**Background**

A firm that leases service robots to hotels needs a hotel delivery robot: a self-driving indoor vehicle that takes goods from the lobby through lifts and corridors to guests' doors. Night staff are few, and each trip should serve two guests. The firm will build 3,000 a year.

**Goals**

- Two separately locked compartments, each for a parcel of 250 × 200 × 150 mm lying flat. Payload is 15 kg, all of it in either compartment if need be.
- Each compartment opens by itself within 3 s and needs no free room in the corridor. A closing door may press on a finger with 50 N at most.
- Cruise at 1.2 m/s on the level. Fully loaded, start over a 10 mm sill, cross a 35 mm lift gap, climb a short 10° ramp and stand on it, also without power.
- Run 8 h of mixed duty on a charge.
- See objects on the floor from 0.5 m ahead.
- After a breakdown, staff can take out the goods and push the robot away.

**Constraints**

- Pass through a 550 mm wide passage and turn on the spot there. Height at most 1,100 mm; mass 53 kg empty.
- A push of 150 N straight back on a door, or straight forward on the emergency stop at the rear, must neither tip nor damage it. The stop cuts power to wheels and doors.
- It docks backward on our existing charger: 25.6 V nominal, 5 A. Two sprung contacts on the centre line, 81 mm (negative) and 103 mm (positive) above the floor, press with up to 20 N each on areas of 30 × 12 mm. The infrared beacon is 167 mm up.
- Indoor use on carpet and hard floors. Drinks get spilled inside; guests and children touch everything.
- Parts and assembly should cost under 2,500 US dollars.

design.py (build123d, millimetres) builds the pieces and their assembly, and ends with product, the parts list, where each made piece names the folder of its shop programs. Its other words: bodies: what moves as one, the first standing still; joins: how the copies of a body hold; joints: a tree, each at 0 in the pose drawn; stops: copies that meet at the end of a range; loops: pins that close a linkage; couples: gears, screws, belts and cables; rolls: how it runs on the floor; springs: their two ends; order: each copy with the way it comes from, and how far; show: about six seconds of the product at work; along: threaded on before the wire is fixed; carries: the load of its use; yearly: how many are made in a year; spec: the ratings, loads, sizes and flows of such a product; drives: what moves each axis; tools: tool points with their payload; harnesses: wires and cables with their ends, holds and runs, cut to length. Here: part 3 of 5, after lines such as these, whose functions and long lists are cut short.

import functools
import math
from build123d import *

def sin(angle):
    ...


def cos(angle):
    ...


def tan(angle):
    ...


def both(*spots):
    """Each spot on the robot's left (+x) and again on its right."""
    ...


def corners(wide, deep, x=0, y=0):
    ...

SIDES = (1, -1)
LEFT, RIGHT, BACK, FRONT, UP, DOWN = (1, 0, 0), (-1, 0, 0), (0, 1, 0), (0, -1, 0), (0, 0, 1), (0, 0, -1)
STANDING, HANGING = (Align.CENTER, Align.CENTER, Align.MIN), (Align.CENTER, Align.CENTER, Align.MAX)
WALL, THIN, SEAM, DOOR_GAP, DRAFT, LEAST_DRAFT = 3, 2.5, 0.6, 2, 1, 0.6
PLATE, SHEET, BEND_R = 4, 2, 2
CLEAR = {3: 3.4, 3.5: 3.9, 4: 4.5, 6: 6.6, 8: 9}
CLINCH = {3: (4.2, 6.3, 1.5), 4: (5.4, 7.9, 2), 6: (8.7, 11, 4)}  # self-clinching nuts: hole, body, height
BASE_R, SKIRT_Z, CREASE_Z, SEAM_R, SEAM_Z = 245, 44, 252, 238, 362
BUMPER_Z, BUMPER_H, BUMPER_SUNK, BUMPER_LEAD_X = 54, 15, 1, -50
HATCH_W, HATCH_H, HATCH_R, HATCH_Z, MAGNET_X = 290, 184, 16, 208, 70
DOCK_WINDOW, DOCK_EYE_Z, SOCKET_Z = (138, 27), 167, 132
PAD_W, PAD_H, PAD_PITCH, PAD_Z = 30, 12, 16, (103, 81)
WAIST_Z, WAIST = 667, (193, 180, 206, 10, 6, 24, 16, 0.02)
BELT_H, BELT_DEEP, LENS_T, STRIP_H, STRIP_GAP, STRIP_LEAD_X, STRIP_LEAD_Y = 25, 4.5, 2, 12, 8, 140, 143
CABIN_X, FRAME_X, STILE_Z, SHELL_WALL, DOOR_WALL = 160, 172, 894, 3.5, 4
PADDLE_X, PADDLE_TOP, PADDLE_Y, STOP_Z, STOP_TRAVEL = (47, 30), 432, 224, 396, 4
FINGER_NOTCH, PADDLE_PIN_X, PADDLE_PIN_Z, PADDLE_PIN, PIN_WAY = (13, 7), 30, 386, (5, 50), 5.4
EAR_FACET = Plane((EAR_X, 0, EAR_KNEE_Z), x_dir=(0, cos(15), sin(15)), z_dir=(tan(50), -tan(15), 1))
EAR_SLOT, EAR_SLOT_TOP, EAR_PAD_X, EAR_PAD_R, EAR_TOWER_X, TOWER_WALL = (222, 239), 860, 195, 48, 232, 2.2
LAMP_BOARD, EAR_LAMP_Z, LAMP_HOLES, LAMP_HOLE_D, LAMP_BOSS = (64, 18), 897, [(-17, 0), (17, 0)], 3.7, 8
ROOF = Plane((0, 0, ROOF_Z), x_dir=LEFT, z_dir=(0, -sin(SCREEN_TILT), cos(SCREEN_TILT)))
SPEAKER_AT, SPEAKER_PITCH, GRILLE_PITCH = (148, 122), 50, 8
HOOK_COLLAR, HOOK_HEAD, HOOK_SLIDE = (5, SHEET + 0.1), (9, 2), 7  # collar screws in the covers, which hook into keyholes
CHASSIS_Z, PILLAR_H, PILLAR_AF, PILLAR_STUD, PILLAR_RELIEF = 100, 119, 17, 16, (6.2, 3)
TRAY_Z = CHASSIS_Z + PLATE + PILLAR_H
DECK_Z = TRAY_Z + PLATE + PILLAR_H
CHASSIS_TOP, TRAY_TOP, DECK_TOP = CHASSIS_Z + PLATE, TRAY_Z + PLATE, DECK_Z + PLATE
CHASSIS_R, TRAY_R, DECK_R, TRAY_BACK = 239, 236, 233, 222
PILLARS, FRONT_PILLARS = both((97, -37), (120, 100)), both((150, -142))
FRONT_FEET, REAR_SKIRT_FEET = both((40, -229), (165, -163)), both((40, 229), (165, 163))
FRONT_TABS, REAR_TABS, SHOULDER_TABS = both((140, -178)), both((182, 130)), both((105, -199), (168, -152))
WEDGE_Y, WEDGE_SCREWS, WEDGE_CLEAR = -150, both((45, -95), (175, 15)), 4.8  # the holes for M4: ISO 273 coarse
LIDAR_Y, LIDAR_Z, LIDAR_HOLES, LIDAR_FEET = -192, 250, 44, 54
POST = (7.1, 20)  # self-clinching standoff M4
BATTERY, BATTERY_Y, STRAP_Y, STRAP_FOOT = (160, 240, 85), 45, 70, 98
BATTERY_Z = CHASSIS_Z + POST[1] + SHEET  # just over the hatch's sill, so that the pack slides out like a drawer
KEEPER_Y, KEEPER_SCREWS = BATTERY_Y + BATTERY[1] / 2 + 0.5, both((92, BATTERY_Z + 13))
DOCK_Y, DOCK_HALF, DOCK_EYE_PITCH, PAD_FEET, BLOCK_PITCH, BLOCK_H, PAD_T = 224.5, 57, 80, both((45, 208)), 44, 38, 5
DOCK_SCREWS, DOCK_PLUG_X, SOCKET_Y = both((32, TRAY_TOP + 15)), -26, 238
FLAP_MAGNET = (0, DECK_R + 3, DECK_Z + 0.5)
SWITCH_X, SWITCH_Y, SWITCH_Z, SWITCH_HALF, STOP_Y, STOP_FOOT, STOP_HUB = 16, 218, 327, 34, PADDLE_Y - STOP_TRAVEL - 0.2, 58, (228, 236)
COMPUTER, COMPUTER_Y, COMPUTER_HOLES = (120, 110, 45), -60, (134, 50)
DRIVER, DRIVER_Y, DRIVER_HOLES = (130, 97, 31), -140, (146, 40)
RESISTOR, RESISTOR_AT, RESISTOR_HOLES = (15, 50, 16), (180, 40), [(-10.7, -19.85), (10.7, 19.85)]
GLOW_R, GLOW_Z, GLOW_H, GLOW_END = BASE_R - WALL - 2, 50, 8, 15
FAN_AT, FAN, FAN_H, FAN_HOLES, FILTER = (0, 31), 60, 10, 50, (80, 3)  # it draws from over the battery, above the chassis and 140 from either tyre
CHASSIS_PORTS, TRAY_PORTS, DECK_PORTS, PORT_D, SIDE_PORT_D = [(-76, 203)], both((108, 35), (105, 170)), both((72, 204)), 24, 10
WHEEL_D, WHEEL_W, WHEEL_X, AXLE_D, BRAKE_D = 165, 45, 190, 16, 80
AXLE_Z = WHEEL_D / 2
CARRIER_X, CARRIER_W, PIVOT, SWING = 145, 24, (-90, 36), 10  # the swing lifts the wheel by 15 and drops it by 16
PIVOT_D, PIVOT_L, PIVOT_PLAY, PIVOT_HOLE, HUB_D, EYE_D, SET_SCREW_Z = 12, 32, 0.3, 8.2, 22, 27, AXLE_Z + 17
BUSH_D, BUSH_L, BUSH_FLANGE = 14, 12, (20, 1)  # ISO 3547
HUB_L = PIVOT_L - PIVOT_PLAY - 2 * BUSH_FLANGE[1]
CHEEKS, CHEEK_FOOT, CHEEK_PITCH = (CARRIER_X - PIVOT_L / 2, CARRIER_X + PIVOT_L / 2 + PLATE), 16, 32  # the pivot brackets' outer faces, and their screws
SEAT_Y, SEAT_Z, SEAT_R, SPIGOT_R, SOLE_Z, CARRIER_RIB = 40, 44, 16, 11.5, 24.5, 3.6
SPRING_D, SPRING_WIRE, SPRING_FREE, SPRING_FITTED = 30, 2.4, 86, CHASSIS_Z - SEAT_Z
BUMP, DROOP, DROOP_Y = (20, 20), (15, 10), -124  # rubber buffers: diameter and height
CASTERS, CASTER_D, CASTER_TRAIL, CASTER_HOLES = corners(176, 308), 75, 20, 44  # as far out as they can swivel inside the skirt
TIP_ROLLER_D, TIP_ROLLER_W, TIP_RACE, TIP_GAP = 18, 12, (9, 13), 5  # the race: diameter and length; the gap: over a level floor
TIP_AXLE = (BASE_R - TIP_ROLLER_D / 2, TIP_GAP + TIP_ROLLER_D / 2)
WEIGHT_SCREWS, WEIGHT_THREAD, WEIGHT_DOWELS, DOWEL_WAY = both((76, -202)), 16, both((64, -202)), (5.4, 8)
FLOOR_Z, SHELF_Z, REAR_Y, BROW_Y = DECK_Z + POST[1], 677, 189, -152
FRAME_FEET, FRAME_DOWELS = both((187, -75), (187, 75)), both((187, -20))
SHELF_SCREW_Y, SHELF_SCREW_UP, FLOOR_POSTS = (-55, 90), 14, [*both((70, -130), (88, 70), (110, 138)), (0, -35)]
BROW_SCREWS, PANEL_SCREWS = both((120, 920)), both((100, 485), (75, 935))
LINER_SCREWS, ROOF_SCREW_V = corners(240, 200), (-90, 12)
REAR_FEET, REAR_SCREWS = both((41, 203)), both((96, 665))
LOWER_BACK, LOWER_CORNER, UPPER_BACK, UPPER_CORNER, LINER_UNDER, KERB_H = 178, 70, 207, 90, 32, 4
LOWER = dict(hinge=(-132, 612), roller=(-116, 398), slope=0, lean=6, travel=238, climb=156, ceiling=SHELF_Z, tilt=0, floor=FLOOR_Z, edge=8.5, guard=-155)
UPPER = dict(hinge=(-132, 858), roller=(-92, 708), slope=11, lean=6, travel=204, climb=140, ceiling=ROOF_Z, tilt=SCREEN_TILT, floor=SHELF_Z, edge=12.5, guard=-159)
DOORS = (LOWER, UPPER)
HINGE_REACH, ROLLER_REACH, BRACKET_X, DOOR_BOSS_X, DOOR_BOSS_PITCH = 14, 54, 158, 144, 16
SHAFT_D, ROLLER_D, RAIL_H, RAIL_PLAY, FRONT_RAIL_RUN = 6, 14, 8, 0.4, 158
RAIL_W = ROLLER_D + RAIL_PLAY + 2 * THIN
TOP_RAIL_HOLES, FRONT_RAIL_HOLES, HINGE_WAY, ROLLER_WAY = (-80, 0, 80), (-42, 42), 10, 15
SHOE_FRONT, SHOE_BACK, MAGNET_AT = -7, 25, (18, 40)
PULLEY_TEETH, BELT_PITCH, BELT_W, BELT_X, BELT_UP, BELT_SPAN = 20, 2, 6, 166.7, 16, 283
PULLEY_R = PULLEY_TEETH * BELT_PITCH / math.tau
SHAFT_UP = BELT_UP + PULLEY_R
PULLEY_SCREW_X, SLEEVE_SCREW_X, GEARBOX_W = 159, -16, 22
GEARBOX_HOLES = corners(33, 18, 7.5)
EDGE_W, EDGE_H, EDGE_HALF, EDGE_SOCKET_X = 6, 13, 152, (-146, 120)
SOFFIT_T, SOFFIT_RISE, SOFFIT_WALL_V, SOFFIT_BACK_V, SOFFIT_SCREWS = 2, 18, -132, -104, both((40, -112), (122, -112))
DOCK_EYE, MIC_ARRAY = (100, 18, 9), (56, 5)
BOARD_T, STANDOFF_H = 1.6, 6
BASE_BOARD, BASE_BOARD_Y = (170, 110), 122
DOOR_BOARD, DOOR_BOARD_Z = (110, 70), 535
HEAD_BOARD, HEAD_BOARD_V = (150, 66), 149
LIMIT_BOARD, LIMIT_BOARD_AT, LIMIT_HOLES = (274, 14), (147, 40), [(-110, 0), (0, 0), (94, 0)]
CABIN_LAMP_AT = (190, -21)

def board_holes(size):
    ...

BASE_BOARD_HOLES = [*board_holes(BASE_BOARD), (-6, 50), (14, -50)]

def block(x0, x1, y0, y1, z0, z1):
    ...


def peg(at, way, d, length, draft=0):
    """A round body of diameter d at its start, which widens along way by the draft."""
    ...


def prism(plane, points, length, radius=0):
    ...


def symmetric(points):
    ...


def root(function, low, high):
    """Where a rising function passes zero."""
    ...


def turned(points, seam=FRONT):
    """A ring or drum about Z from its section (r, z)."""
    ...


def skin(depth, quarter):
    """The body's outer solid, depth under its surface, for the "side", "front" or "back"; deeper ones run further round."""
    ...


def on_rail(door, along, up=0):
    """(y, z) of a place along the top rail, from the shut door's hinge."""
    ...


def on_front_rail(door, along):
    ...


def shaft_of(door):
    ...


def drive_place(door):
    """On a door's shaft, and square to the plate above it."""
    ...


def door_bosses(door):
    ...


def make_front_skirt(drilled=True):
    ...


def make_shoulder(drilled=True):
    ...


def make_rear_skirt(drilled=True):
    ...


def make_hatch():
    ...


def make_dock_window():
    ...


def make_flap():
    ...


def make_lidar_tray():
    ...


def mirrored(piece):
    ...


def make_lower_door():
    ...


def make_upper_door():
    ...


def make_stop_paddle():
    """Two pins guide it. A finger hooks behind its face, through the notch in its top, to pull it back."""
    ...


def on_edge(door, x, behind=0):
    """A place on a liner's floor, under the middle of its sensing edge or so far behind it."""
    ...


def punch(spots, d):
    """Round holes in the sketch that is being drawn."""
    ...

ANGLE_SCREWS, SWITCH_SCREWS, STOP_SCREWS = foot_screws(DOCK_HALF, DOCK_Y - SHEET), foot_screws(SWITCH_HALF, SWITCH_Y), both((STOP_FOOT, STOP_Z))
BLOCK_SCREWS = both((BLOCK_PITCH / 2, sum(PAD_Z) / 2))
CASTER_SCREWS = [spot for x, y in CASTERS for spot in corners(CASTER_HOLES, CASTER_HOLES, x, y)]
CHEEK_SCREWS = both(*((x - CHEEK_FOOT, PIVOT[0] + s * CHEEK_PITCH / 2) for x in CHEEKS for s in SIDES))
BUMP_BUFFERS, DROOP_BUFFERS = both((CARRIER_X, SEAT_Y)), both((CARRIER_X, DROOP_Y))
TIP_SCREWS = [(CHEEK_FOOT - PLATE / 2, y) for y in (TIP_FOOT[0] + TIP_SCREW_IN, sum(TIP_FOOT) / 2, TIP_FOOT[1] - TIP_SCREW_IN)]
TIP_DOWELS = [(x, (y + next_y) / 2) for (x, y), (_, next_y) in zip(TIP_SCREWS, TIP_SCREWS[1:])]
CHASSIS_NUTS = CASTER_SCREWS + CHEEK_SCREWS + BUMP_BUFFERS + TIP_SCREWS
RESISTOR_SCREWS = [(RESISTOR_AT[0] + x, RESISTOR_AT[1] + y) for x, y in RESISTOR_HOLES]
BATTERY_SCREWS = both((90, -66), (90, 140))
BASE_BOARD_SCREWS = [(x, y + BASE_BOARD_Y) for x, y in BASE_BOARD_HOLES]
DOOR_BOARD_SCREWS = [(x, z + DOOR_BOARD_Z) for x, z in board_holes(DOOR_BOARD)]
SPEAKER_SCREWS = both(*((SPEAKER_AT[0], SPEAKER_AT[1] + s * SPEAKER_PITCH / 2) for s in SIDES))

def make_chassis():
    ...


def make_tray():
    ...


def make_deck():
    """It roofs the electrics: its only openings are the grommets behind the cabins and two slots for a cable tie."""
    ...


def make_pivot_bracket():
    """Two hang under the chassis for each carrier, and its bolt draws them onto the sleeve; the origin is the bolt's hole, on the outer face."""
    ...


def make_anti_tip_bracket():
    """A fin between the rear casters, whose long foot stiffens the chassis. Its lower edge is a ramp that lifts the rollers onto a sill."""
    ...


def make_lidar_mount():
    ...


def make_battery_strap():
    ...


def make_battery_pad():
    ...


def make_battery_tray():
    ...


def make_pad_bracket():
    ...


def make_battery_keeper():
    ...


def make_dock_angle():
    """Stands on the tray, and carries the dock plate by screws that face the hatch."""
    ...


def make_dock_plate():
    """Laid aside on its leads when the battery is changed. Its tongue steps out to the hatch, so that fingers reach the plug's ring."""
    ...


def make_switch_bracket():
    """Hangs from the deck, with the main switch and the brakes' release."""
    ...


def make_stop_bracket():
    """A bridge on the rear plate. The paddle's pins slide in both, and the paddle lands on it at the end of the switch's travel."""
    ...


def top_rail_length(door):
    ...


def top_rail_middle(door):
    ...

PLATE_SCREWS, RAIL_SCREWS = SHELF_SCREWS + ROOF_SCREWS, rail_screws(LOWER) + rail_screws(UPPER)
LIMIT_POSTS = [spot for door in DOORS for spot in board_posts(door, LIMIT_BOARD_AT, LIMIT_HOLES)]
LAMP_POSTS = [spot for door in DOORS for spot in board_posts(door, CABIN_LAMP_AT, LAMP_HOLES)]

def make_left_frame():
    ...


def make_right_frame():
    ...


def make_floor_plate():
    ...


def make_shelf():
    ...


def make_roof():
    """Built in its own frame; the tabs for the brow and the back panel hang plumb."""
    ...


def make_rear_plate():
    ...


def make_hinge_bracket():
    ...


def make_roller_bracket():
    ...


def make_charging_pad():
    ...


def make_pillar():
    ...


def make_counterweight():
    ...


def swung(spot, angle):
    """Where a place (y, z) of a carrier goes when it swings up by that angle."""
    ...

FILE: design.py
def carrier_casting():
    """A trailing arm, ribbed in triangles from the pivot's hub to the axle's eye and the spring's seat. Its spigot and its horn meet the buffers."""
    y, z = PIVOT
    toe, knuckle, crown, nape, heel = Vector(y, SOLE_Z + CARRIER_RIB / 2), Vector(y - 2, z + 7), Vector(-5, AXLE_Z + 9), Vector(10, AXLE_Z), Vector(SEAT_Y - SEAT_R - 4, SOLE_Z + CARRIER_RIB / 2)
    ridge, fore, aft = (knuckle + crown) / 2, toe + (heel - toe) * 0.35, toe + (heel - toe) * 0.7
    ledge = [(heel.X - 2, SEAT_Z - 1), (SEAT_Y, SEAT_Z - 1), (SEAT_Y, SEAT_Z - 4.5), (heel.X - 2, SEAT_Z - 4.5)]
    keel = [(heel.X - 4, heel.Y - 1), (heel.X + 4, heel.Y - 1), (SEAT_Y + SEAT_R - 2, SEAT_Z - 6), (SEAT_Y + SEAT_R - 2, SEAT_Z - 2), (heel.X - 4, SEAT_Z - 2)]
    pad = [swung(spot, SWING) for spot in ((DROOP_Y + i * 6.5, CHASSIS_Z - DROOP[1] - down) for i, down in ((-1, 4), (-1, 0), (1, 0), (1, 4)))]
    horn = [(y - 8, z - 2), *(swung((DROOP_Y + i * 5, CHASSIS_Z - DROOP[1] - 2), SWING) for i in (-1, 1)), (y + 10, z + 13)]
    spigot_top = root(lambda top: swung((SEAT_Y + SPIGOT_R, top), SWING)[1] - CHASSIS_Z + BUMP[1], SEAT_Z, CHASSIS_Z)
    with BuildPart() as carrier:
        with BuildSketch(Plane.YZ):
            Polygon(toe, heel, nape, crown, knuckle, align=None)
            offset(amount=CARRIER_RIB / 2)
        extrude(amount=CARRIER_W / 2 - 1, taper=1.5)
        for outline, half in ((ledge, 9), (keel, 2.5), (horn, 2.5), (pad, 7)):
            with BuildSketch(Plane.YZ) as side:
                Polygon(*outline, align=None)
                fillet(side.vertices(), 1)
            extrude(amount=half, taper=1.5)
        for cell in ((toe, fore, ridge, knuckle), (fore, aft, ridge), (aft, nape, crown, ridge), (aft, heel, nape)):
            with BuildSketch(Plane.YZ.offset(2)) as floor:
                Polygon(*cell, align=None)
                offset(amount=-CARRIER_RIB / 2)
                punch([PIVOT], HUB_D + 2)
                punch([(0, AXLE_Z)], EYE_D + 2)
                fillet(floor.vertices(), 2)
            extrude(amount=CARRIER_W / 2, taper=-2, mode=Mode.SUBTRACT)
        fillet(carrier.faces().filter_by(Plane.YZ).group_by(Axis.X)[1].edges(), 1)
        for spot, outside, bore, length in ((PIVOT, HUB_D, BUSH_D, HUB_L), ((0, AXLE_Z), EYE_D, AXLE_D, CARRIER_W)):
            add(peg((0, *spot), LEFT, outside, length / 2, -1.5))
            add(peg((0, *spot), LEFT, bore - 1.4, length / 2, 2), mode=Mode.SUBTRACT)
        mirror(about=Plane.YZ)
        add(peg((0, 0, SET_SCREW_Z), DOWN, 13, 8))
        add(peg((0, 0, SET_SCREW_Z), DOWN, 6.2, 7, -1.5), mode=Mode.SUBTRACT)
        seat = [(0, SEAT_Z - 4.2), (SEAT_R, SEAT_Z - 3), (SEAT_R, SEAT_Z), (SPIGOT_R + 0.8, SEAT_Z), (SPIGOT_R, spigot_top), (SPIGOT_R - 3.5, spigot_top), (SPIGOT_R - 4, SEAT_Z - 0.5), (0, SEAT_Z - 0.5)]
        with Locations((0, SEAT_Y, 0)):
            add(turned(seat, LEFT))
    return carrier.part


def make_wheel_carrier():
    with BuildPart() as carrier:
        add(carrier_casting())
        add([peg((-20, *PIVOT), LEFT, BUSH_D, 40), peg((-20, 0, AXLE_Z), LEFT, AXLE_D, 40), peg((0, 0, AXLE_Z), UP, 8, 30)], mode=Mode.SUBTRACT)
    return carrier.part


def make_spring():
    with BuildPart() as spring:
        Cylinder(SPRING_D / 2, SPRING_FITTED, align=STANDING)
        Hole(SPRING_D / 2 - SPRING_WIRE)
    return spring.part


def make_roller():
    with BuildPart() as roller:
        with BuildSketch(Plane.XZ):
            Polygon((3.1, 0.1), (5.1, 0.1), (5.2, 5.3), (ROLLER_D / 2 - 0.06, 5.3), (ROLLER_D / 2, 10.7), (4.9, 10.7), (4.85, 7.7), (3.18, 7.7), align=None)
        revolve(axis=Axis.Z)
    return roller.part


def rail(length, holes, ways, way_d):
    """A trough with round ends, lying along X on its back, with ways through its floor for the shut door's pins."""
    inside = ROLLER_D + RAIL_PLAY
    with BuildPart() as trough:
        with BuildSketch():
            SlotOverall(length + 2 * THIN, RAIL_W)
        extrude(amount=RAIL_H, taper=DRAFT)
        with BuildSketch(Plane.XY.offset(THIN)):
            SlotOverall(length, inside)
        extrude(amount=RAIL_H, taper=-0.6, mode=Mode.SUBTRACT)
        with Locations(*((x, 0, THIN) for x in holes)):
            CounterSinkHole(CLEAR[3] / 2, 3.36, 3, 90)
        add([peg((x, 0, 0), UP, way_d, THIN) for x in ways], mode=Mode.SUBTRACT)
    return trough.part


def make_lower_rail():
    return rail(top_rail_length(LOWER), TOP_RAIL_HOLES, [-top_rail_middle(LOWER)], HINGE_WAY)


def make_upper_rail():
    return rail(top_rail_length(UPPER), TOP_RAIL_HOLES, [-top_rail_middle(UPPER)], HINGE_WAY)


def make_front_rail():
    """It is turned end for end for the upper door."""
    ways = [s * (FRONT_RAIL_RUN / 2 - door["climb"]) for s, door in zip(SIDES, DOORS)]
    return rail(FRONT_RAIL_RUN + ROLLER_D + RAIL_PLAY, FRONT_RAIL_HOLES, ways, ROLLER_D + 0.3)


SHOE_X, SHOE_T, JAW_MIDDLE, JAW_TEETH = 161.5, 2, 22.5, 12
PEG_L, HUB_OUT = SHOE_X - BRACKET_X - 0.1, BRACKET_X + 7.9 - SHOE_X
SLIT_DEEP = BELT_X + BELT_W / 2 - SHOE_X + 0.1


def belt_slit():
    """Open toward the cabin; each end of the belt is pushed into six GT2 grooves."""
    with BuildPart() as slit:
        with BuildSketch(Plane.YZ.offset(SLIT_DEEP)):
            with Locations((JAW_MIDDLE, BELT_UP - 0.05)):
                Rectangle(JAW_TEETH * BELT_PITCH + 4, 0.8)
        extrude(amount=-SLIT_DEEP, taper=-LEAST_DRAFT)
        add([peg((SLIT_DEEP, JAW_MIDDLE + BELT_PITCH * (k - (JAW_TEETH - 1) / 2), BELT_UP + 0.45), RIGHT, 1.2, SLIT_DEEP, LEAST_DRAFT) for k in range(JAW_TEETH)])
    return slit.part


@functools.cache
def make_left_shoe():
    """Slides in the top rail, carries the door's hinge screw and holds both ends of the belt. Two pegs reach through the guard's slot to the door."""
    with BuildPart() as shoe:
        with BuildSketch(Plane.YZ) as plate:
            Polygon((SHOE_FRONT - 1, -8), (SHOE_BACK + 1, -8), (35, 8), (35, 24), (SHOE_BACK + 1, MAGNET_AT[1] + 6), (10, MAGNET_AT[1] + 6), (10, 8), (SHOE_FRONT - 1, 8), align=None)
            fillet(plate.vertices(), 3)
        extrude(amount=SHOE_T, taper=DRAFT)
        with BuildSketch(Plane.YZ.offset(SHOE_T)):
            with Locations(((SHOE_FRONT + SHOE_BACK) / 2, 0)):
                SlotOverall(SHOE_BACK - SHOE_FRONT, ROLLER_D)
        extrude(amount=5.5, taper=LEAST_DRAFT)
        with BuildSketch(Plane.YZ.offset(SHOE_T)):
            with Locations(((SHOE_FRONT + SHOE_BACK) / 2, 0)):
                SlotOverall(SHOE_BACK - SHOE_FRONT - 4.4, ROLLER_D - 4.4)
        extrude(amount=6, taper=-DRAFT, mode=Mode.SUBTRACT)
        add([peg((SHOE_T, 0, 0), LEFT, 10.6, HUB_OUT - SHOE_T, -DRAFT), *(peg((0, s * 5.5, 0), RIGHT, 4, PEG_L, -DRAFT) for s in SIDES)])
        with BuildSketch(Plane.YZ.offset(SHOE_T)):
            with Locations((JAW_MIDDLE, BELT_UP + 0.3)):
                Rectangle(JAW_TEETH * BELT_PITCH, 7)
        extrude(amount=SLIT_DEEP + 1.5 - SHOE_T, taper=LEAST_DRAFT)
        add([belt_slit(), peg((0, 0, 0), LEFT, 6.2, 12), peg((0, *MAGNET_AT), LEFT, 6.1, SHOE_T)], mode=Mode.SUBTRACT)
    return shoe.part


def make_right_shoe():
    return mirrored(make_left_shoe())


SHAFT_FIT, SHAFT_L, FLAT_DEEP, FLAT_L = SHAFT_D - 0.03, 352, 0.5, 8
SHAFT_FLATS = (-PULLEY_SCREW_X, SLEEVE_SCREW_X, PULLEY_SCREW_X)


def make_door_shaft():
    with BuildPart() as shaft:
        Cylinder(SHAFT_FIT / 2, SHAFT_L, rotation=(0, 90, 0))
        chamfer(shaft.edges().filter_by(GeomType.CIRCLE), 0.5)
        with Locations(*((x, 0, SHAFT_D / 2 - FLAT_DEEP) for x in SHAFT_FLATS)):
            Box(FLAT_L, SHAFT_D, 2, align=STANDING, mode=Mode.SUBTRACT)
    return shaft.part


PAD_SCREWS = [(x, z) for z in PAD_Z for x in (PAD_PITCH / 2, -PAD_PITCH / 2)]

def make_contact_block():
    """Holds the charging pads off their bracket; Z points to the rear."""
    posts = [(x, z - sum(PAD_Z) / 2) for x, z in PAD_SCREWS]
    with BuildPart() as insulator:
        with BuildSketch():
            RectangleRounded(BLOCK_PITCH + 10, BLOCK_H, 4)
        extrude(amount=THIN, taper=DRAFT)
        with BuildSketch():
            with Locations(*posts):
                Circle(4.25)
        extrude(amount=BASE_R - PAD_T - DOCK_Y, taper=DRAFT)
        add([peg((x, y, 0), UP, CLEAR[3], 20, LEAST_DRAFT) for x, y in posts + both((BLOCK_PITCH / 2, 0))], mode=Mode.SUBTRACT)
    return insulator.part


def bare_board(size, holes, d=3.2):
    with BuildPart() as board:
        with BuildSketch():
            RectangleRounded(*size, 2)
            punch(holes, d)
        extrude(amount=BOARD_T)
    return board.part


def make_base_board():
    return bare_board(BASE_BOARD, BASE_BOARD_HOLES)


def make_door_board():
    return bare_board(DOOR_BOARD, board_holes(DOOR_BOARD))


def make_head_board():
    return bare_board(HEAD_BOARD, board_holes(HEAD_BOARD))


def make_limit_board():
    return bare_board(LIMIT_BOARD, LIMIT_HOLES)


def make_lamp_board():
    return bare_board(LAMP_BOARD, LAMP_HOLES, LAMP_HOLE_D)


# ---------------------------------------------------------------- bought parts


def screw(d, length, head_d, head_h, crown):
    with BuildPart() as part:
        Cylinder(head_d / 2, head_h, align=STANDING)
        chamfer(part.edges().group_by(Axis.Z)[-1], crown)
        Cylinder(d / 2, length, align=HANGING)
        with BuildSketch(Plane.XY.offset(head_h)):
            RegularPolygon(0.33 * d, 6, major_radius=False)
        extrude(amount=-0.55 * head_h, mode=Mode.SUBTRACT)
    return part.part


@functools.cache
def cap_screw(d, length):
    return screw(d, length, {3: 5.5, 4: 7, 5: 8.5, 6: 10, 8: 13}[d], d, d / 12)


@functools.cache
def button_screw(d, length):
    return screw(d, length, {3: 5.7, 4: 7.6, 6: 10.5, 8: 14}[d], 0.55 * d, 0.35 * d)


@functools.cache
def tapping_screw(length):
    return screw(3.5, length, 6.6, 2.9, 1)


@functools.cache
def collar_screw(d, length, collar, head):
    """A screw that tightens on its collar; collar and head are (diameter, height)."""
    with BuildPart() as part:
        with Locations((0, 0, collar[1])):
            add(screw(d, length + collar[1], *head, 0.5))
        Cylinder(collar[0] / 2, collar[1], align=STANDING)
    return part.part


@functools.cache
def countersunk_screw():
    with BuildPart() as part:
        Cone(1.5, 3.36, 1.86, align=HANGING)
        Cylinder(1.5, 6, align=HANGING)
        with BuildSketch():
            RegularPolygon(1, 6, major_radius=False)
        extrude(amount=-1.3, mode=Mode.SUBTRACT)
    return part.part


@functools.cache
def set_screw(d, length):
    with BuildPart() as part:
        Cylinder(d / 2, length, align=HANGING)
        chamfer(part.edges().group_by(Axis.Z)[0], d / 10)
        with BuildSketch():
            RegularPolygon(d / 4, 6, major_radius=False)
        extrude(amount=-0.4 * d, mode=Mode.SUBTRACT)
    return part.part


@functools.cache
def nut(d, flats, high):
    with BuildPart() as part:
        with BuildSketch():
            RegularPolygon(flats / 2, 6, major_radius=False)
            Circle(d / 2, mode=Mode.SUBTRACT)
        extrude(amount=high)
    return part.part


@functools.cache
def stepped(*steps, bore=0):
    """A round part along Z from steps (diameter, from, to)."""
    with BuildPart() as part:
        add([peg((0, 0, z0), UP, d, z1 - z0) for d, z0, z1 in steps])
        if bore:
            Hole(bore / 2, 200)
    return part.part


def clinch_nut(d):
    hole, body, high = CLINCH[d]
    return stepped((hole, -0.9, 0), (body, 0, high), bore=d)


def grommet(bore, plate):
    lip = bore + 5 + plate
    return stepped((lip, -2, 0), (bore + 4, 0, plate), (lip, plate, plate + 2), bore=bore)


def make_t_nut():
    with BuildPart() as part:
        Box(10, 10, 3.5, align=STANDING)
        Box(10, 5.8, 1, align=HANGING)
        Hole(4 / 2)
    return part.part


def make_weld_nut():
    with BuildPart() as part:
        Box(7, 7, 3.5, align=STANDING)
        Hole(4 / 2)
    return part.part


AXLE_SHOULDER, AXLE_END = CARRIER_X + CARRIER_W / 2 - WHEEL_X, CARRIER_X - CARRIER_W / 2 - 12 - WHEEL_X


def make_hub_stator():
    """Hollow axle, brake and wound stator; Z points outward."""
    with BuildPart() as stator:
        add(stepped((AXLE_D, AXLE_END, AXLE_END + 12), (AXLE_D - 0.03, AXLE_END + 12, AXLE_SHOULDER), (22, AXLE_SHOULDER, 18), (BRAKE_D, -WHEEL_W / 2, -12), (108, -12, 12)))
        add(block(-10, 10, 7, 10, AXLE_SHOULDER - 18, AXLE_SHOULDER - 2), mode=Mode.SUBTRACT)
    return stator.part


def make_hub_rotor():
    with BuildPart() as rotor:
        Cylinder(64, WHEEL_W)
        chamfer(rotor.edges().filter_by(GeomType.CIRCLE), 1.5)
        add(stepped((BRAKE_D + 0.1, -30, 0), (22.1, 0, 18.1), (110, -14, 14)), mode=Mode.SUBTRACT)
        with Locations((0, 0, WHEEL_W / 2)):
            with PolarLocations(40, 6):
                Cylinder(13, 6, mode=Mode.SUBTRACT)
    return rotor.part


def make_tyre():
    with BuildPart() as tyre:
        Cylinder(WHEEL_D / 2, WHEEL_W)
        fillet(tyre.edges().filter_by(GeomType.CIRCLE), 9)
        Hole(64)
    return tyre.part


def make_caster_plate():
    with BuildPart() as plate:
        with BuildSketch(Plane.XY.offset(CHASSIS_Z)):
            RectangleRounded(60, 60, 8)
            punch(corners(CASTER_HOLES, CASTER_HOLES), CLEAR[6])
        extrude(amount=-4)
        add(stepped((44, 91, 96), (12, 82, 91), (18, 80, 82)))
    return plate.part


def make_caster_fork():
    with BuildPart() as fork:
        with BuildSketch(Plane.YZ) as blade:
            Polygon((-18, 78), (CASTER_TRAIL - 12, 27), (CASTER_TRAIL + 12, 27), (CASTER_TRAIL + 12, 50), (18, 78), align=None)
            fillet(blade.vertices().group_by(Axis.Y)[0], 8)
            punch([(CASTER_TRAIL, CASTER_D / 2)], 8.1)
        extrude(amount=5.8, both=True)
        add(stepped((44, 78, 90.9)))
        add(stepped((12.1, 82, 92), (18.2, 79.9, 82.1)), mode=Mode.SUBTRACT)
    return fork.part


def make_caster_wheel():
    with BuildPart() as wheels:
        add([peg((6 * s, 0, 0), (s, 0, 0), CASTER_D, 16) for s in SIDES])
        fillet(wheels.edges().filter_by(GeomType.CIRCLE), 4)
        Cylinder(4, 20, rotation=(0, 90, 0))
    return wheels.part


def make_anti_tip_roller():
    with BuildPart() as roller:
        Cylinder(TIP_ROLLER_D / 2, TIP_ROLLER_W)
        fillet(roller.edges().filter_by(GeomType.CIRCLE), 1.5)
        Hole((TIP_RACE[0] + 0.1) / 2)
    return roller.part


def make_battery():
    with BuildPart() as battery:
        Box(*BATTERY, align=STANDING)
        fillet(battery.edges(), 4)
    return battery.part


def flanged_case(size, holes):
    """A finned case that stands on a flange with four holes."""
    with BuildPart() as case:
        with BuildSketch():
            RectangleRounded(holes[0] + 12, size[1], 3)
            punch(corners(*holes), CLEAR[4])
        extrude(amount=SHEET)
        Box(*size, align=STANDING)
        with Locations((0, size[1] / 4 + 1, size[2])):
            with GridLocations(8, 1, 13, 1):
                Box(4, size[1] / 2, 10, mode=Mode.SUBTRACT)
    return case.part


def make_brake_resistor():
    with BuildPart() as resistor:
        with BuildSketch():
            RectangleRounded(29, RESISTOR[1], 1)
            punch(RESISTOR_HOLES, CLEAR[3])
        extrude(amount=SHEET)
        Box(*RESISTOR, align=STANDING)
        add(peg((0, -35, RESISTOR[2] / 2), BACK, 2.5, 70))
    return resistor.part


def make_fan():
    with BuildPart() as fan:
        with BuildSketch():
            RectangleRounded(FAN, FAN, 4)
            punch(corners(FAN_HOLES, FAN_HOLES), CLEAR[4])
            Circle(FAN / 2 - 2, mode=Mode.SUBTRACT)
            Circle(13)
            with PolarLocations(20, 7):
                Rectangle(18, 2)
        extrude(amount=FAN_H)
    return fan.part


def make_fan_filter():
    side, high = FILTER
    with BuildPart() as mesh:
        with BuildSketch():
            RectangleRounded(side, side, 4)
        extrude(amount=high)
        Box(side - 14, side - 14, high - 0.4, align=STANDING, mode=Mode.SUBTRACT)
        with GridLocations(8, 8, 8, 8):
            Box(7, 7, high, align=STANDING, mode=Mode.SUBTRACT)
    return mesh.part


def sensing_edge(door):
    """A soft, hollow profile just behind the shut door. It stands above the sill, so a finger under the door presses it."""
    with BuildPart() as edge:
        with BuildLine() as path:
            Spline(*(on_edge(door, EDGE_HALF * k / 5) for k in range(-5, 6)))
        with BuildSketch(Plane(path.line @ 0, x_dir=UP, z_dir=path.line % 0)) as section:
            Rectangle(EDGE_H, EDGE_W, align=(Align.MIN, Align.CENTER))
            fillet(section.vertices().group_by(Axis.X)[-1], 2.5)
        sweep()
    return edge.part


def lidar(side, base_h, hood_d, high, holes):
    with BuildPart() as unit:
        with BuildSketch():
            RectangleRounded(side, side, 6)
        extrude(amount=base_h)
        Cylinder(hood_d / 2, high, align=STANDING)
        fillet(unit.edges().group_by(Axis.Z)[-1], 2)
        with GridLocations(holes, holes, 2, 2):
            Cylinder(1.5, 8, align=STANDING, mode=Mode.SUBTRACT)
    return unit.part


def module(size, holes):
    """A boxed unit with M3 holes in its underside."""
    with BuildPart() as unit:
        with BuildSketch():
            RectangleRounded(*size[:2], 3)
        extrude(amount=size[2])
        with Locations(*holes):
            Cylinder(1.5, 8, align=STANDING, mode=Mode.SUBTRACT)
    return unit.part


def make_speaker():
    with BuildPart() as speaker:
        with BuildSketch():
            SlotCenterToCenter(SPEAKER_PITCH, 9, rotation=90)
            punch([(0, s * SPEAKER_PITCH / 2) for s in SIDES], CLEAR[3])
        extrude(amount=3)
        Box(34, 40, 12, align=STANDING)
        with Locations((0, 0, 12)):
            Cone(6, 15, 3, align=HANGING, mode=Mode.SUBTRACT)
    return speaker.part


def make_rocker_switch():
    with BuildPart() as switch:
        Box(19, 12.7, 11, align=HANGING)
        Box(7.8, 4.8, 17, align=HANGING)
        Box(21, 15, 2, align=STANDING)
        add(prism(Plane.XZ.offset(-3), symmetric([(9.5, -8), (10, -SHEET)]), 6))
        add(prism(Plane.XZ.offset(-5), [(-8, 2), (8, 2), (8, 5), (-8, 3)], 10))
    return switch.part


def make_stop_switch():
    with BuildPart() as switch:
        add(stepped((16, -20, 0), (20, 0, 4)))
        add(peg((0, 0, -6 - STOP_TRAVEL), UP, 10.1, 20), mode=Mode.SUBTRACT)
    return switch.part


def make_charge_socket():
    with BuildPart() as socket:
        add(stepped((16, -8, 0), (19, 0, 2), (16, 2, 8)))
        add(peg((0, 0, -1), UP, 13, 10), mode=Mode.SUBTRACT)
        add([peg((3 * s, 0, -1), UP, 2, 7) for s in SIDES])
    return socket.part


def toothed_wheel():
    """A GT2 wheel between its flanges, about the belt's middle."""
    with BuildPart() as wheel:
        with BuildSketch():
            Circle(PULLEY_R - 0.25)
            with PolarLocations(PULLEY_R - 0.45, PULLEY_TEETH):
                Circle(0.55, mode=Mode.SUBTRACT)
        extrude(amount=3.3, both=True)
        add([peg((0, 0, 3.3 * s), (0, 0, s), 16, 0.7) for s in SIDES])
    return wheel.part


def make_pulley():
    with BuildPart() as pulley:
        add([toothed_wheel(), stepped((14, -12, -4))])
        Hole(SHAFT_D / 2)
        add(peg((0, 0, PULLEY_SCREW_X - BELT_X), LEFT, 3, 10), mode=Mode.SUBTRACT)
    return pulley.part


def make_idler():
    with BuildPart() as idler:
        add(toothed_wheel())
        Hole(7.1 / 2)
    return idler.part


def make_belt():
    with BuildPart() as belt:
        with BuildSketch(Plane.YZ):
            with Locations((BELT_SPAN / 2, SHAFT_UP)):
                SlotCenterToCenter(BELT_SPAN, 2 * PULLEY_R + 0.8)
                SlotCenterToCenter(BELT_SPAN, 2 * PULLEY_R - 0.5, mode=Mode.SUBTRACT)
        extrude(amount=BELT_W / 2, both=True)
    return belt.part


def make_gearmotor():
    with BuildPart() as unit:
        with BuildSketch(Plane.YZ):
            with Locations((8, 0)):
                RectangleRounded(46, 32, 3)
            punch([(0, 0)], 10.1)
        extrude(amount=GEARBOX_W / 2, both=True)
        add([peg((-2, 31, -3), BACK, 24.4, 30), peg((-2, 61, -3), BACK, 22, 6)])
        add([peg((GEARBOX_W / 2, y, z), RIGHT, 3, 8) for y, z in GEARBOX_HOLES], mode=Mode.SUBTRACT)
    return unit.part


def make_gearmotor_sleeve():
    with BuildPart() as sleeve:
        add([peg((-12, 0, 0), LEFT, 10, 22.5), peg((-21, 0, 0), LEFT, 14, 9.8)])
        add([peg((-25, 0, 0), LEFT, SHAFT_D, 50), peg((SLEEVE_SCREW_X, 0, 0), DOWN, 3, 10)], mode=Mode.SUBTRACT)
    return sleeve.part


def make_bumper():
    with BuildPart() as strip:
        inside = BASE_R - BUMPER_SUNK
        add(turned([(inside, BUMPER_Z + 0.2), (inside + 2, BUMPER_Z + 1), (inside + 2, BUMPER_Z + BUMPER_H - 1), (inside, BUMPER_Z + BUMPER_H - 0.2)], BACK))
        split(bisect_by=Plane.XZ.offset(3))
    return strip.part


def make_underglow():
    with BuildPart() as strip:
        add(turned([(GLOW_R, GLOW_Z - GLOW_H / 2), (BASE_R - WALL, GLOW_Z - GLOW_H / 2), (BASE_R - WALL, GLOW_Z + GLOW_H / 2), (GLOW_R, GLOW_Z + GLOW_H / 2)], BACK))
        split(bisect_by=Plane.XZ.offset(GLOW_END))
    return strip.part


@functools.cache
def light_strip(quarter, x0, x1):
    with BuildPart() as strip:
        add(skin(THIN, quarter) & block(x0, x1, -200 if quarter == "front" else -140, 200, WAIST_Z - STRIP_H / 2, WAIST_Z + STRIP_H / 2))
        add(skin(BELT_DEEP - 0.05, quarter), mode=Mode.SUBTRACT)
    return strip.part


# ---------------------------------------------------------------- assembly


def at(x, y, z, way=UP, x_dir=None):
    """Puts a piece's origin there, with its Z along way."""
    return Plane((x, y, z), x_dir=x_dir or (BACK if way[0] else LEFT), z_dir=way).location


def along_rail(door, x, along, up, way):
    return at(x, *on_rail(door, along, up), way, (0, cos(door["slope"]), sin(door["slope"])))


def with_rail(door, x):
    return Location((x, *door["hinge"]), (door["slope"], 0, 0))


def liner_back(z):
    """The outside of the upper liner's back wall, at that height."""
    return UPPER_BACK + THIN + (z - SHELF_Z - SHEET) * tan(DRAFT)


def ear_lens_place(side):
    facet = EAR_FACET.offset(-THIN - LENS_T * (side > 0))
    return at(side * facet.origin.X, facet.origin.Y, facet.origin.Z, (facet.z_dir.X, side * facet.z_dir.Y, side * facet.z_dir.Z), tuple(facet.x_dir))


DOOR_SIDES = [(door, side) for door in DOORS for side in SIDES]
FRAME_OUT = FRAME_X + SHEET
POST_X, EAR_LAMP_X = FRAME_OUT - STANDOFF_H, EAR_PAD_X - WALL - LAMP_BOSS - BOARD_T
BASE_BOARD_Z, DOOR_BOARD_Y = TRAY_Z + 2 * STANDOFF_H, REAR_Y - SHEET + STANDOFF_H

if __name__ == "__main__":
    pillar, carrier, pivot_bracket = make_pillar(), make_wheel_carrier(), make_pivot_bracket()
    stator, rotor, tyre, caster_plate, caster_fork, caster_wheel = make_hub_stator(), make_hub_rotor(), make_tyre(), make_caster_plate(), make_caster_fork(), make_caster_wheel()
    lower_rail, upper_rail, front_rail, hinge_bracket, roller_bracket = make_lower_rail(), make_upper_rail(), make_front_rail(), make_hinge_bracket(), make_roller_bracket()
    pulley, idler, belt, roller = make_pulley(), make_idler(), make_belt(), make_roller()
    pin_screw, skirt_screw, hook_screw = collar_screw(4, 6, (6, 8), (9, 2.5)), collar_screw(4, 5, (5, WALL), (10, 2.5)), collar_screw(3.5, 9, HOOK_COLLAR, HOOK_HEAD)
    t_nut, weld_nut, post = make_t_nut(), make_weld_nut(), stepped((POST[0], 0, POST[1]), bore=4)
    head = ROOF.location
    assembly = Compound(children=[
        at(0, 0, CHASSIS_Z) * make_chassis(),  # Chassis-1
        *[at(x, y, CHASSIS_TOP) * clinch_nut(6) for x, y in CHASSIS_NUTS],  # Chassis nut
        *[at(x, y, z, way) * stepped((5, 0, 10)) for spots, z, way in ((WEIGHT_DOWELS, CHASSIS_Z, UP), (TIP_DOWELS, CHASSIS_TOP, DOWN)) for x, y in spots],  # Chassis dowel
        *[at(x, y, 0) * caster_plate for x, y in CASTERS],  # Caster plate
        *[at(x, y, 0) * caster_fork for x, y in CASTERS],  # Caster fork
        *[at(x, y + CASTER_TRAIL, CASTER_D / 2) * caster_wheel for x, y in CASTERS],  # Caster wheel
        *[at(x, y, CHASSIS_Z - 4, DOWN) * button_screw(6, 12) for x, y in CASTER_SCREWS],  # Caster screw
        *[at(s * x, *PIVOT, UP, (s, 0, 0)) * pivot_bracket for s in SIDES for x in CHEEKS],  # Pivot bracket
        *[at(x, y, CHASSIS_Z - PLATE, DOWN) * button_screw(6, 12) for x, y in CHEEK_SCREWS],  # Pivot bracket screw
        Location() * make_anti_tip_bracket(),  # Anti-tip bracket-1
        *[at(x, y, CHASSIS_Z - PLATE, DOWN) * button_screw(6, 12) for x, y in TIP_SCREWS],  # Anti-tip screw
        *[at(s * (PLATE + TIP_RACE[1]) / 2, *TIP_AXLE, (s, 0, 0)) * make_anti_tip_roller() for s in SIDES],  # Anti-tip roller
        *[at(s * PLATE / 2, *TIP_AXLE, (s, 0, 0)) * stepped((TIP_RACE[0], 0, TIP_RACE[1]), bore=6.1) for s in SIDES],  # Anti-tip race
        at(PLATE / 2 + TIP_RACE[1], *TIP_AXLE, LEFT) * button_screw(6, 40),  # Anti-tip bolt-1
        at(-PLATE / 2 - TIP_RACE[1], *TIP_AXLE, RIGHT) * nut(6, 10, 7),  # Anti-tip nut-1
        at(0, 0, CHASSIS_TOP) * make_counterweight(),  # Counterweight-1
        *[at(x, y, CHASSIS_Z, DOWN) * cap_screw(8, 16) for x, y in WEIGHT_SCREWS],  # Counterweight screw
        *[at(s * CARRIER_X, 0, 0) * carrier for s in SIDES],  # Wheel carrier
        *[at(s * CARRIER_X + e * HUB_L / 2, *PIVOT, (e, 0, 0)) * stepped((BUSH_D + 0.05, BUSH_FLANGE[1] - BUSH_L, 0), (BUSH_FLANGE[0], 0, BUSH_FLANGE[1]), bore=PIVOT_D + 0.06) for s in SIDES for e in SIDES],  # Pivot bush
        *[at(s * CHEEKS[0], *PIVOT, (s, 0, 0)) * stepped((PIVOT_D, 0, PIVOT_L), bore=PIVOT_HOLE) for s in SIDES],  # Pivot sleeve
        *[at(s * (CHEEKS[0] - PLATE), *PIVOT, (-s, 0, 0)) * button_screw(8, 50) for s in SIDES],  # Pivot bolt
        *[at(s * CHEEKS[1], *PIVOT, (s, 0, 0)) * nut(8, 13, 9.2) for s in SIDES],  # Pivot nut
        *[at(s * WHEEL_X, 0, AXLE_Z, (s, 0, 0), (0, s, 0)) * stator for s in SIDES],  # Hub stator
        *[at(s * WHEEL_X, 0, AXLE_Z, (s, 0, 0)) * rotor for s in SIDES],  # Hub rotor
        *[at(s * WHEEL_X, 0, AXLE_Z, (s, 0, 0)) * tyre for s in SIDES],  # Tyre
        *[at(s * (CARRIER_X - CARRIER_W / 2), 0, AXLE_Z, (-s, 0, 0)) * nut(AXLE_D, 24, 8) for s in SIDES],  # Axle nut
        *[at(s * CARRIER_X, 0, SET_SCREW_Z) * set_screw(8, 10) for s in SIDES],  # Axle set screw
        *[at(s * CARRIER_X, SEAT_Y, SEAT_Z) * make_spring() for s in SIDES],  # Spring
        *[at(x, y, CHASSIS_Z, DOWN) * stepped((4, -6, 0), (DROOP[0], 0, DROOP[1])) for x, y in DROOP_BUFFERS],  # Droop buffer
        *[at(x, y, CHASSIS_Z, DOWN) * stepped((6, -10, 0), (BUMP[0], 0, BUMP[1])) for x, y in BUMP_BUFFERS],  # Bump buffer
        *[at(x, y, CHASSIS_Z) * post for x, y in BATTERY_SCREWS],  # Battery standoff
        at(0, 0, BATTERY_Z - SHEET) * make_battery_tray(),  # Battery tray-1
        *[at(x, y, BATTERY_Z) * button_screw(4, 8) for x, y in BATTERY_SCREWS],  # Battery tray screw
        at(0, BATTERY_Y, BATTERY_Z) * make_battery(),  # Battery-1
        at(0, STRAP_Y, BATTERY_Z + BATTERY[2] - 1) * make_battery_pad(),  # Battery pad-1
        at(0, STRAP_Y, CHASSIS_TOP) * make_battery_strap(),  # Battery strap-1
        *[at(s * STRAP_FOOT, STRAP_Y, CHASSIS_TOP + SHEET) * button_screw(4, 6) for s in SIDES],  # Strap screw
        *[at(x, KEEPER_Y - SHEET, z, FRONT) * clinch_nut(4) for x, z in KEEPER_SCREWS],  # Keeper nut
        at(0, KEEPER_Y, KEEPER_SCREWS[0][1], BACK) * make_battery_keeper(),  # Battery keeper-1
        *[at(x, KEEPER_Y + SHEET, z, BACK) * button_screw(4, 8) for x, z in KEEPER_SCREWS],  # Keeper screw
        at(0, DOCK_Y - SHEET, TRAY_TOP) * make_dock_angle(),  # Dock angle-1
        *[at(x, y, TRAY_TOP + SHEET) * button_screw(4, 6) for x, y in ANGLE_SCREWS],  # Angle screw
        *[at(x, DOCK_Y - 2 * SHEET, z, FRONT) * clinch_nut(4) for x, z in DOCK_SCREWS],  # Angle nut
        Location() * make_dock_plate(),  # Dock plate-1
        *[at(x, DOCK_Y, z, BACK) * button_screw(4, 8) for x, z in DOCK_SCREWS],  # Dock plate screw
        Location() * make_pad_bracket(),  # Pad bracket-1
        *[at(x, y, CHASSIS_TOP + SHEET) * button_screw(4, 6) for x, y in PAD_FEET],  # Bracket screw
        *[at(x, DOCK_Y - SHEET, z, FRONT) * clinch_nut(3) for x, z in BLOCK_SCREWS],  # Block nut
        at(0, DOCK_Y, sum(PAD_Z) / 2, BACK) * make_contact_block(),  # Contact block-1
        *[at(x, DOCK_Y + THIN, z, BACK) * button_screw(3, 6) for x, z in BLOCK_SCREWS],  # Block screw
        *[at(0, BASE_R - PAD_T, z, BACK) * make_charging_pad() for z in PAD_Z],  # Charging pad
        *[at(x, DOCK_Y, z, FRONT) * cap_screw(3, 20) for x, z in PAD_SCREWS],  # Pad screw
        at(0, SOCKET_Y, SOCKET_Z, BACK) * make_charge_socket(),  # Charge socket-1
        at(0, SOCKET_Y - SHEET, SOCKET_Z, FRONT) * nut(16, 19, 3),  # Panel nut-1
        at(0, DOCK_Y, DOCK_EYE_Z, BACK) * module(DOCK_EYE, both((DOCK_EYE_PITCH / 2, 0))),  # Dock receiver-1
        *[at(s * DOCK_EYE_PITCH / 2, DOCK_Y - SHEET, DOCK_EYE_Z, FRONT) * button_screw(3, 6) for s in SIDES],  # Receiver screw
        *[at(x, y, z) * pillar for z, spots in ((CHASSIS_TOP, PILLARS + FRONT_PILLARS), (TRAY_TOP, PILLARS)) for x, y in spots],  # Pillar
        *[at(x, y, CHASSIS_Z, DOWN) * cap_screw(8, 16) for x, y in PILLARS + FRONT_PILLARS],  # Pillar screw
        *[at(x, y, z) * nut(8, 13, 9.2) for z, spots in ((DECK_TOP, PILLARS), (TRAY_TOP, FRONT_PILLARS)) for x, y in spots],  # Pillar nut
        at(0, 0, TRAY_Z) * make_tray(),  # Tray-1
        *[at(x, y, z) * grommet(PORT_D, PLATE) for z, ports in ((TRAY_Z, TRAY_PORTS), (DECK_Z, DECK_PORTS), (CHASSIS_Z, CHASSIS_PORTS)) for x, y in ports],  # Grommet
        at(0, DRIVER_Y, TRAY_Z, DOWN, RIGHT) * flanged_case(DRIVER, DRIVER_HOLES),  # Servo driver-1
        *[at(x, y, TRAY_Z - SHEET, DOWN) * button_screw(4, 6) for x, y in corners(*DRIVER_HOLES, 0, DRIVER_Y)],  # Driver screw
        at(0, COMPUTER_Y, TRAY_TOP) * flanged_case(COMPUTER, COMPUTER_HOLES),  # Computer-1
        *[at(x, y, TRAY_TOP + SHEET) * button_screw(4, 6) for x, y in corners(*COMPUTER_HOLES, 0, COMPUTER_Y)],  # Computer screw
        at(*RESISTOR_AT, TRAY_TOP) * make_brake_resistor(),  # Brake resistor-1
        *[at(x, y, TRAY_TOP + SHEET) * button_screw(3, 6) for x, y in RESISTOR_SCREWS],  # Resistor screw
        at(*FAN_AT, TRAY_TOP) * make_fan(),  # Fan-1
        *[at(x, y, TRAY_TOP + FAN_H) * button_screw(4, 16) for x, y in corners(FAN_HOLES, FAN_HOLES, *FAN_AT)],  # Fan screw
        at(*FAN_AT, TRAY_Z, DOWN) * make_fan_filter(),  # Fan filter-1
        at(0, LIDAR_Y, TRAY_TOP) * make_lidar_mount(),  # Lidar mount-1
        *[at(s * LIDAR_FEET, LIDAR_Y, TRAY_TOP + SHEET) * button_screw(4, 6) for s in SIDES],  # Mount screw
        at(0, LIDAR_Y, LIDAR_Z) * lidar(60, 50, 62, 88, LIDAR_HOLES),  # Lidar-1
        *[at(x, y, LIDAR_Z - SHEET, DOWN) * button_screw(3, 6) for x, y in corners(LIDAR_HOLES, LIDAR_HOLES, 0, LIDAR_Y)],  # Lidar screw
        at(0, BASE_BOARD_Y, BASE_BOARD_Z) * make_base_board(),  # Base board-1
        *[at(x, y, TRAY_Z) * stepped((4.2, 0, 2 * STANDOFF_H), bore=3) for x, y in BASE_BOARD_SCREWS],  # Tray standoff
        *[at(x, y, BASE_BOARD_Z + BOARD_T) * button_screw(3, 6) for x, y in BASE_BOARD_SCREWS],  # Base board screw
        at(0, SWITCH_Y, DECK_Z, DOWN, RIGHT) * make_switch_bracket(),  # Switch bracket-1
        at(SWITCH_X, SWITCH_Y, SWITCH_Z, BACK) * make_rocker_switch(),  # Main switch-1
        at(-SWITCH_X, SWITCH_Y, SWITCH_Z, BACK) * make_rocker_switch(),  # Release switch-1
        at(0, REAR_Y, STOP_Z, BACK) * make_stop_bracket(),  # Stop bracket-1
        *[at(x, y, DECK_Z - SHEET, DOWN) * button_screw(4, 6) for x, y in SWITCH_SCREWS],  # Bracket screw
        *[at(x, REAR_Y + SHEET, z, BACK) * button_screw(4, 6) for x, z in STOP_SCREWS],  # Bracket screw
        at(0, STOP_Y, STOP_Z, BACK) * make_stop_switch(),  # Stop switch-1
        at(0, STOP_Y, STOP_Z, BACK) * stepped((10, -6, STOP_HUB[1] - STOP_Y)),  # Stop plunger-1
        at(0, STOP_Y - SHEET, STOP_Z, FRONT) * nut(16, 19, 3),  # Panel nut-2
        Location() * make_stop_paddle(),  # Stop paddle-1
        *[at(s * PADDLE_PIN_X, STOP_HUB[1], PADDLE_PIN_Z, FRONT) * stepped((PADDLE_PIN[0], 0, PADDLE_PIN[1])) for s in SIDES],  # Paddle pin
        at(0, 0, DECK_Z) * make_deck(),  # Deck-1
        *[at(x, y, DECK_Z, DOWN) * clinch_nut(6) for x, y in FRAME_FEET],  # Deck nut
        *[at(x, y, DECK_Z) * stepped((5, 0, 10)) for x, y in FRAME_DOWELS],  # Dowel
        Location() * make_lidar_tray(),  # Lidar tray-1
        *[at(x, y, DECK_Z - THIN, DOWN) * button_screw(4, 6) for x, y in WEDGE_SCREWS],  # Lidar tray screw
        Location() * make_front_skirt(),  # Front skirt-1
        Location() * make_rear_skirt(),  # Rear skirt-1
        Location() * make_shoulder(),  # Shoulder-1
        *[at(x, y, z, DOWN) * skirt_screw for z, spots in ((CHASSIS_Z, FRONT_FEET), (TRAY_Z, FRONT_TABS), (CHASSIS_Z, REAR_SKIRT_FEET), (TRAY_Z, REAR_TABS), (DECK_Z, SHOULDER_TABS)) for x, y in spots],  # Skirt screw
        *[Location((0, 0, 0), angle) * make_bumper() for angle in (0, 180)],  # Bumper strip
        *[Location((0, 0, 0), angle) * make_underglow() for angle in (0, 180)],  # Underglow strip
        Location() * make_hatch(),  # Battery hatch-1
        *[at(s * MAGNET_X, TRAY_BACK, TRAY_Z + PLATE / 2, BACK) * stepped((10, 0, 3)) for s in SIDES],  # Hatch magnet
        Location() * make_dock_window(),  # Dock window-1
        Location() * make_flap(),  # Switch flap-1
        at(*FLAP_MAGNET, FRONT) * stepped((6, 0, 3)),  # Flap magnet-1
        Location() * make_left_frame(),  # Left frame-1
        Location() * make_right_frame(),  # Right frame-1
        *[at(s * (FRAME_X - SHEET), y, z, (-s, 0, 0)) * clinch_nut(4) for y, z in PLATE_SCREWS for s in SIDES],  # Plate nut
        *[at(s * FRAME_OUT, y, z, (s, 0, 0)) * clinch_nut(3) for s in SIDES for y, z in RAIL_SCREWS],  # Rail nut
        *[at(s * FRAME_X, STRIP_LEAD_Y, WAIST_Z, (s, 0, 0)) * grommet(SIDE_PORT_D, SHEET) for s in SIDES],  # Side grommet
        *[at(x, y, DECK_TOP + SHEET) * cap_screw(6, 10) for x, y in FRAME_FEET],  # Frame screw
        *[at(x, y, DECK_Z) * post for x, y in FLOOR_POSTS],  # Floor standoff
        Location() * make_floor_plate(),  # Floor plate-1
        Location() * make_shelf(),  # Shelf-1
        head * make_roof(),  # Roof-1

        *[at(x, y, z, DOWN) * clinch_nut(3) for z in (FLOOR_Z, SHELF_Z) for x, y in LINER_SCREWS],  # Liner nut
        *[at(x, REAR_Y - 2 * SHEET, z, FRONT) * clinch_nut(4) for x, z in REAR_SCREWS],  # Shelf nut
        *[at(x, REAR_Y - SHEET, z, FRONT) * clinch_nut(4) for x, z in PANEL_SCREWS[1::2]],  # Roof nut
        *[head * at(x, v, 0, DOWN) * clinch_nut(3) for x, v in SPEAKER_SCREWS],  # Speaker nut
        *[head * at(x, v, SHEET) * clinch_nut(3) for x, v in SOFFIT_SCREWS],  # Soffit nut
        *[at(s * FRAME_OUT, y, z, (s, 0, 0)) * button_screw(4, 6) for s in SIDES for y, z in PLATE_SCREWS],  # Plate screw
        Location() * make_rear_plate(),  # Rear plate-1
        *[at(x, REAR_Y - SHEET, z, FRONT) * clinch_nut(4) for x, z in PANEL_SCREWS[::2] + STOP_SCREWS],  # Rear plate nut
        *[at(x, y, DECK_TOP + SHEET) * button_screw(4, 6) for x, y in REAR_FEET],  # Rear plate screw
        *[at(x, REAR_Y, z, BACK) * button_screw(4, 6) for x, z in REAR_SCREWS],  # Rear plate screw
        at(0, DOOR_BOARD_Y, DOOR_BOARD_Z, BACK, RIGHT) * make_door_board(),  # Door board-1
        *[at(x, REAR_Y - SHEET, z, BACK) * stepped((4.2, 0, STANDOFF_H), bore=3) for x, z in DOOR_BOARD_SCREWS],  # Rear standoff
        *[at(x, DOOR_BOARD_Y + BOARD_T, z, BACK) * button_screw(3, 6) for x, z in DOOR_BOARD_SCREWS],  # Door board screw
        *[along_rail(door, POST_X, *LIMIT_BOARD_AT, RIGHT) * make_limit_board() for door in DOORS],  # Limit board
        *[along_rail(door, -POST_X, *CABIN_LAMP_AT, LEFT) * make_lamp_board() for door in DOORS],  # Lamp board
        *[at(s * FRAME_OUT, y, z, (-s, 0, 0)) * stepped((4.2, 0, STANDOFF_H), bore=3) for s, posts in zip(SIDES, (LIMIT_POSTS, LAMP_POSTS)) for y, z in posts],  # Frame standoff
        *[at(s * (POST_X - BOARD_T), y, z, (-s, 0, 0)) * button_screw(3, 6) for s, posts in zip(SIDES, (LIMIT_POSTS, LAMP_POSTS)) for y, z in posts],  # Frame board screw
        *[along_rail(LOWER, s * FRAME_X, top_rail_middle(LOWER), 0, (-s, 0, 0)) * lower_rail for s in SIDES],  # Lower rail
        *[along_rail(UPPER, s * FRAME_X, top_rail_middle(UPPER), 0, (-s, 0, 0)) * upper_rail for s in SIDES],  # Upper rail
        *[at(s * FRAME_X, *on_front_rail(door, door["climb"] - FRONT_RAIL_RUN / 2), (-s, 0, 0), (0, e * sin(door["lean"]), e * cos(door["lean"]))) * front_rail for door, e in zip(DOORS, SIDES) for s in SIDES],  # Front rail
        *[at(s * (FRAME_X - THIN), y, z, (-s, 0, 0)) * countersunk_screw() for s in SIDES for y, z in RAIL_SCREWS],  # Rail screw
        Location() * make_lower_door(),  # Lower door-1
        Location() * make_upper_door(),  # Upper door-1
        *[at(s * BRACKET_X, *door["hinge"], (0, 0, s), (s, 0, 0)) * hinge_bracket for door, s in DOOR_SIDES],  # Hinge bracket
        *[at(s * BRACKET_X, *door["roller"], (0, 0, s), (s, 0, 0)) * roller_bracket for door, s in DOOR_SIDES],  # Roller bracket
        *[at(x, y + SHEET, z, BACK) * tapping_screw(9.5) for door in DOORS for x, y, z in door_bosses(door)],  # Door screw
        *[at(s * BRACKET_X, *door["hinge"], (s, 0, 0)) * pin_screw for door, s in DOOR_SIDES],  # Hinge screw
        *[at(s * BRACKET_X, *door["roller"], (s, 0, 0)) * roller for door, s in DOOR_SIDES],  # Roller
        *[at(s * BRACKET_X, *door["roller"], (s, 0, 0)) * pin_screw for door, s in DOOR_SIDES],  # Roller screw
        *[at(s * (BRACKET_X - SHEET), *door[pin], (-s, 0, 0)) * weld_nut for pin in ("hinge", "roller") for door, s in DOOR_SIDES],  # Weld nut
        *[with_rail(door, SHOE_X) * make_left_shoe() for door in DOORS],  # Left shoe
        *[with_rail(door, -SHOE_X) * make_right_shoe() for door in DOORS],  # Right shoe
        *[along_rail(door, SHOE_X, *MAGNET_AT, LEFT) * stepped((6, 0, SHOE_T)) for door in DOORS],  # Shoe magnet
        *[at(0, *shaft_of(door), DOWN) * make_door_shaft() for door in DOORS],  # Door shaft
        *[drive_place(door) * make_gearmotor() for door in DOORS],  # Door gearmotor
        *[at(0, *shaft_of(door)) * make_gearmotor_sleeve() for door in DOORS],  # Gearmotor sleeve
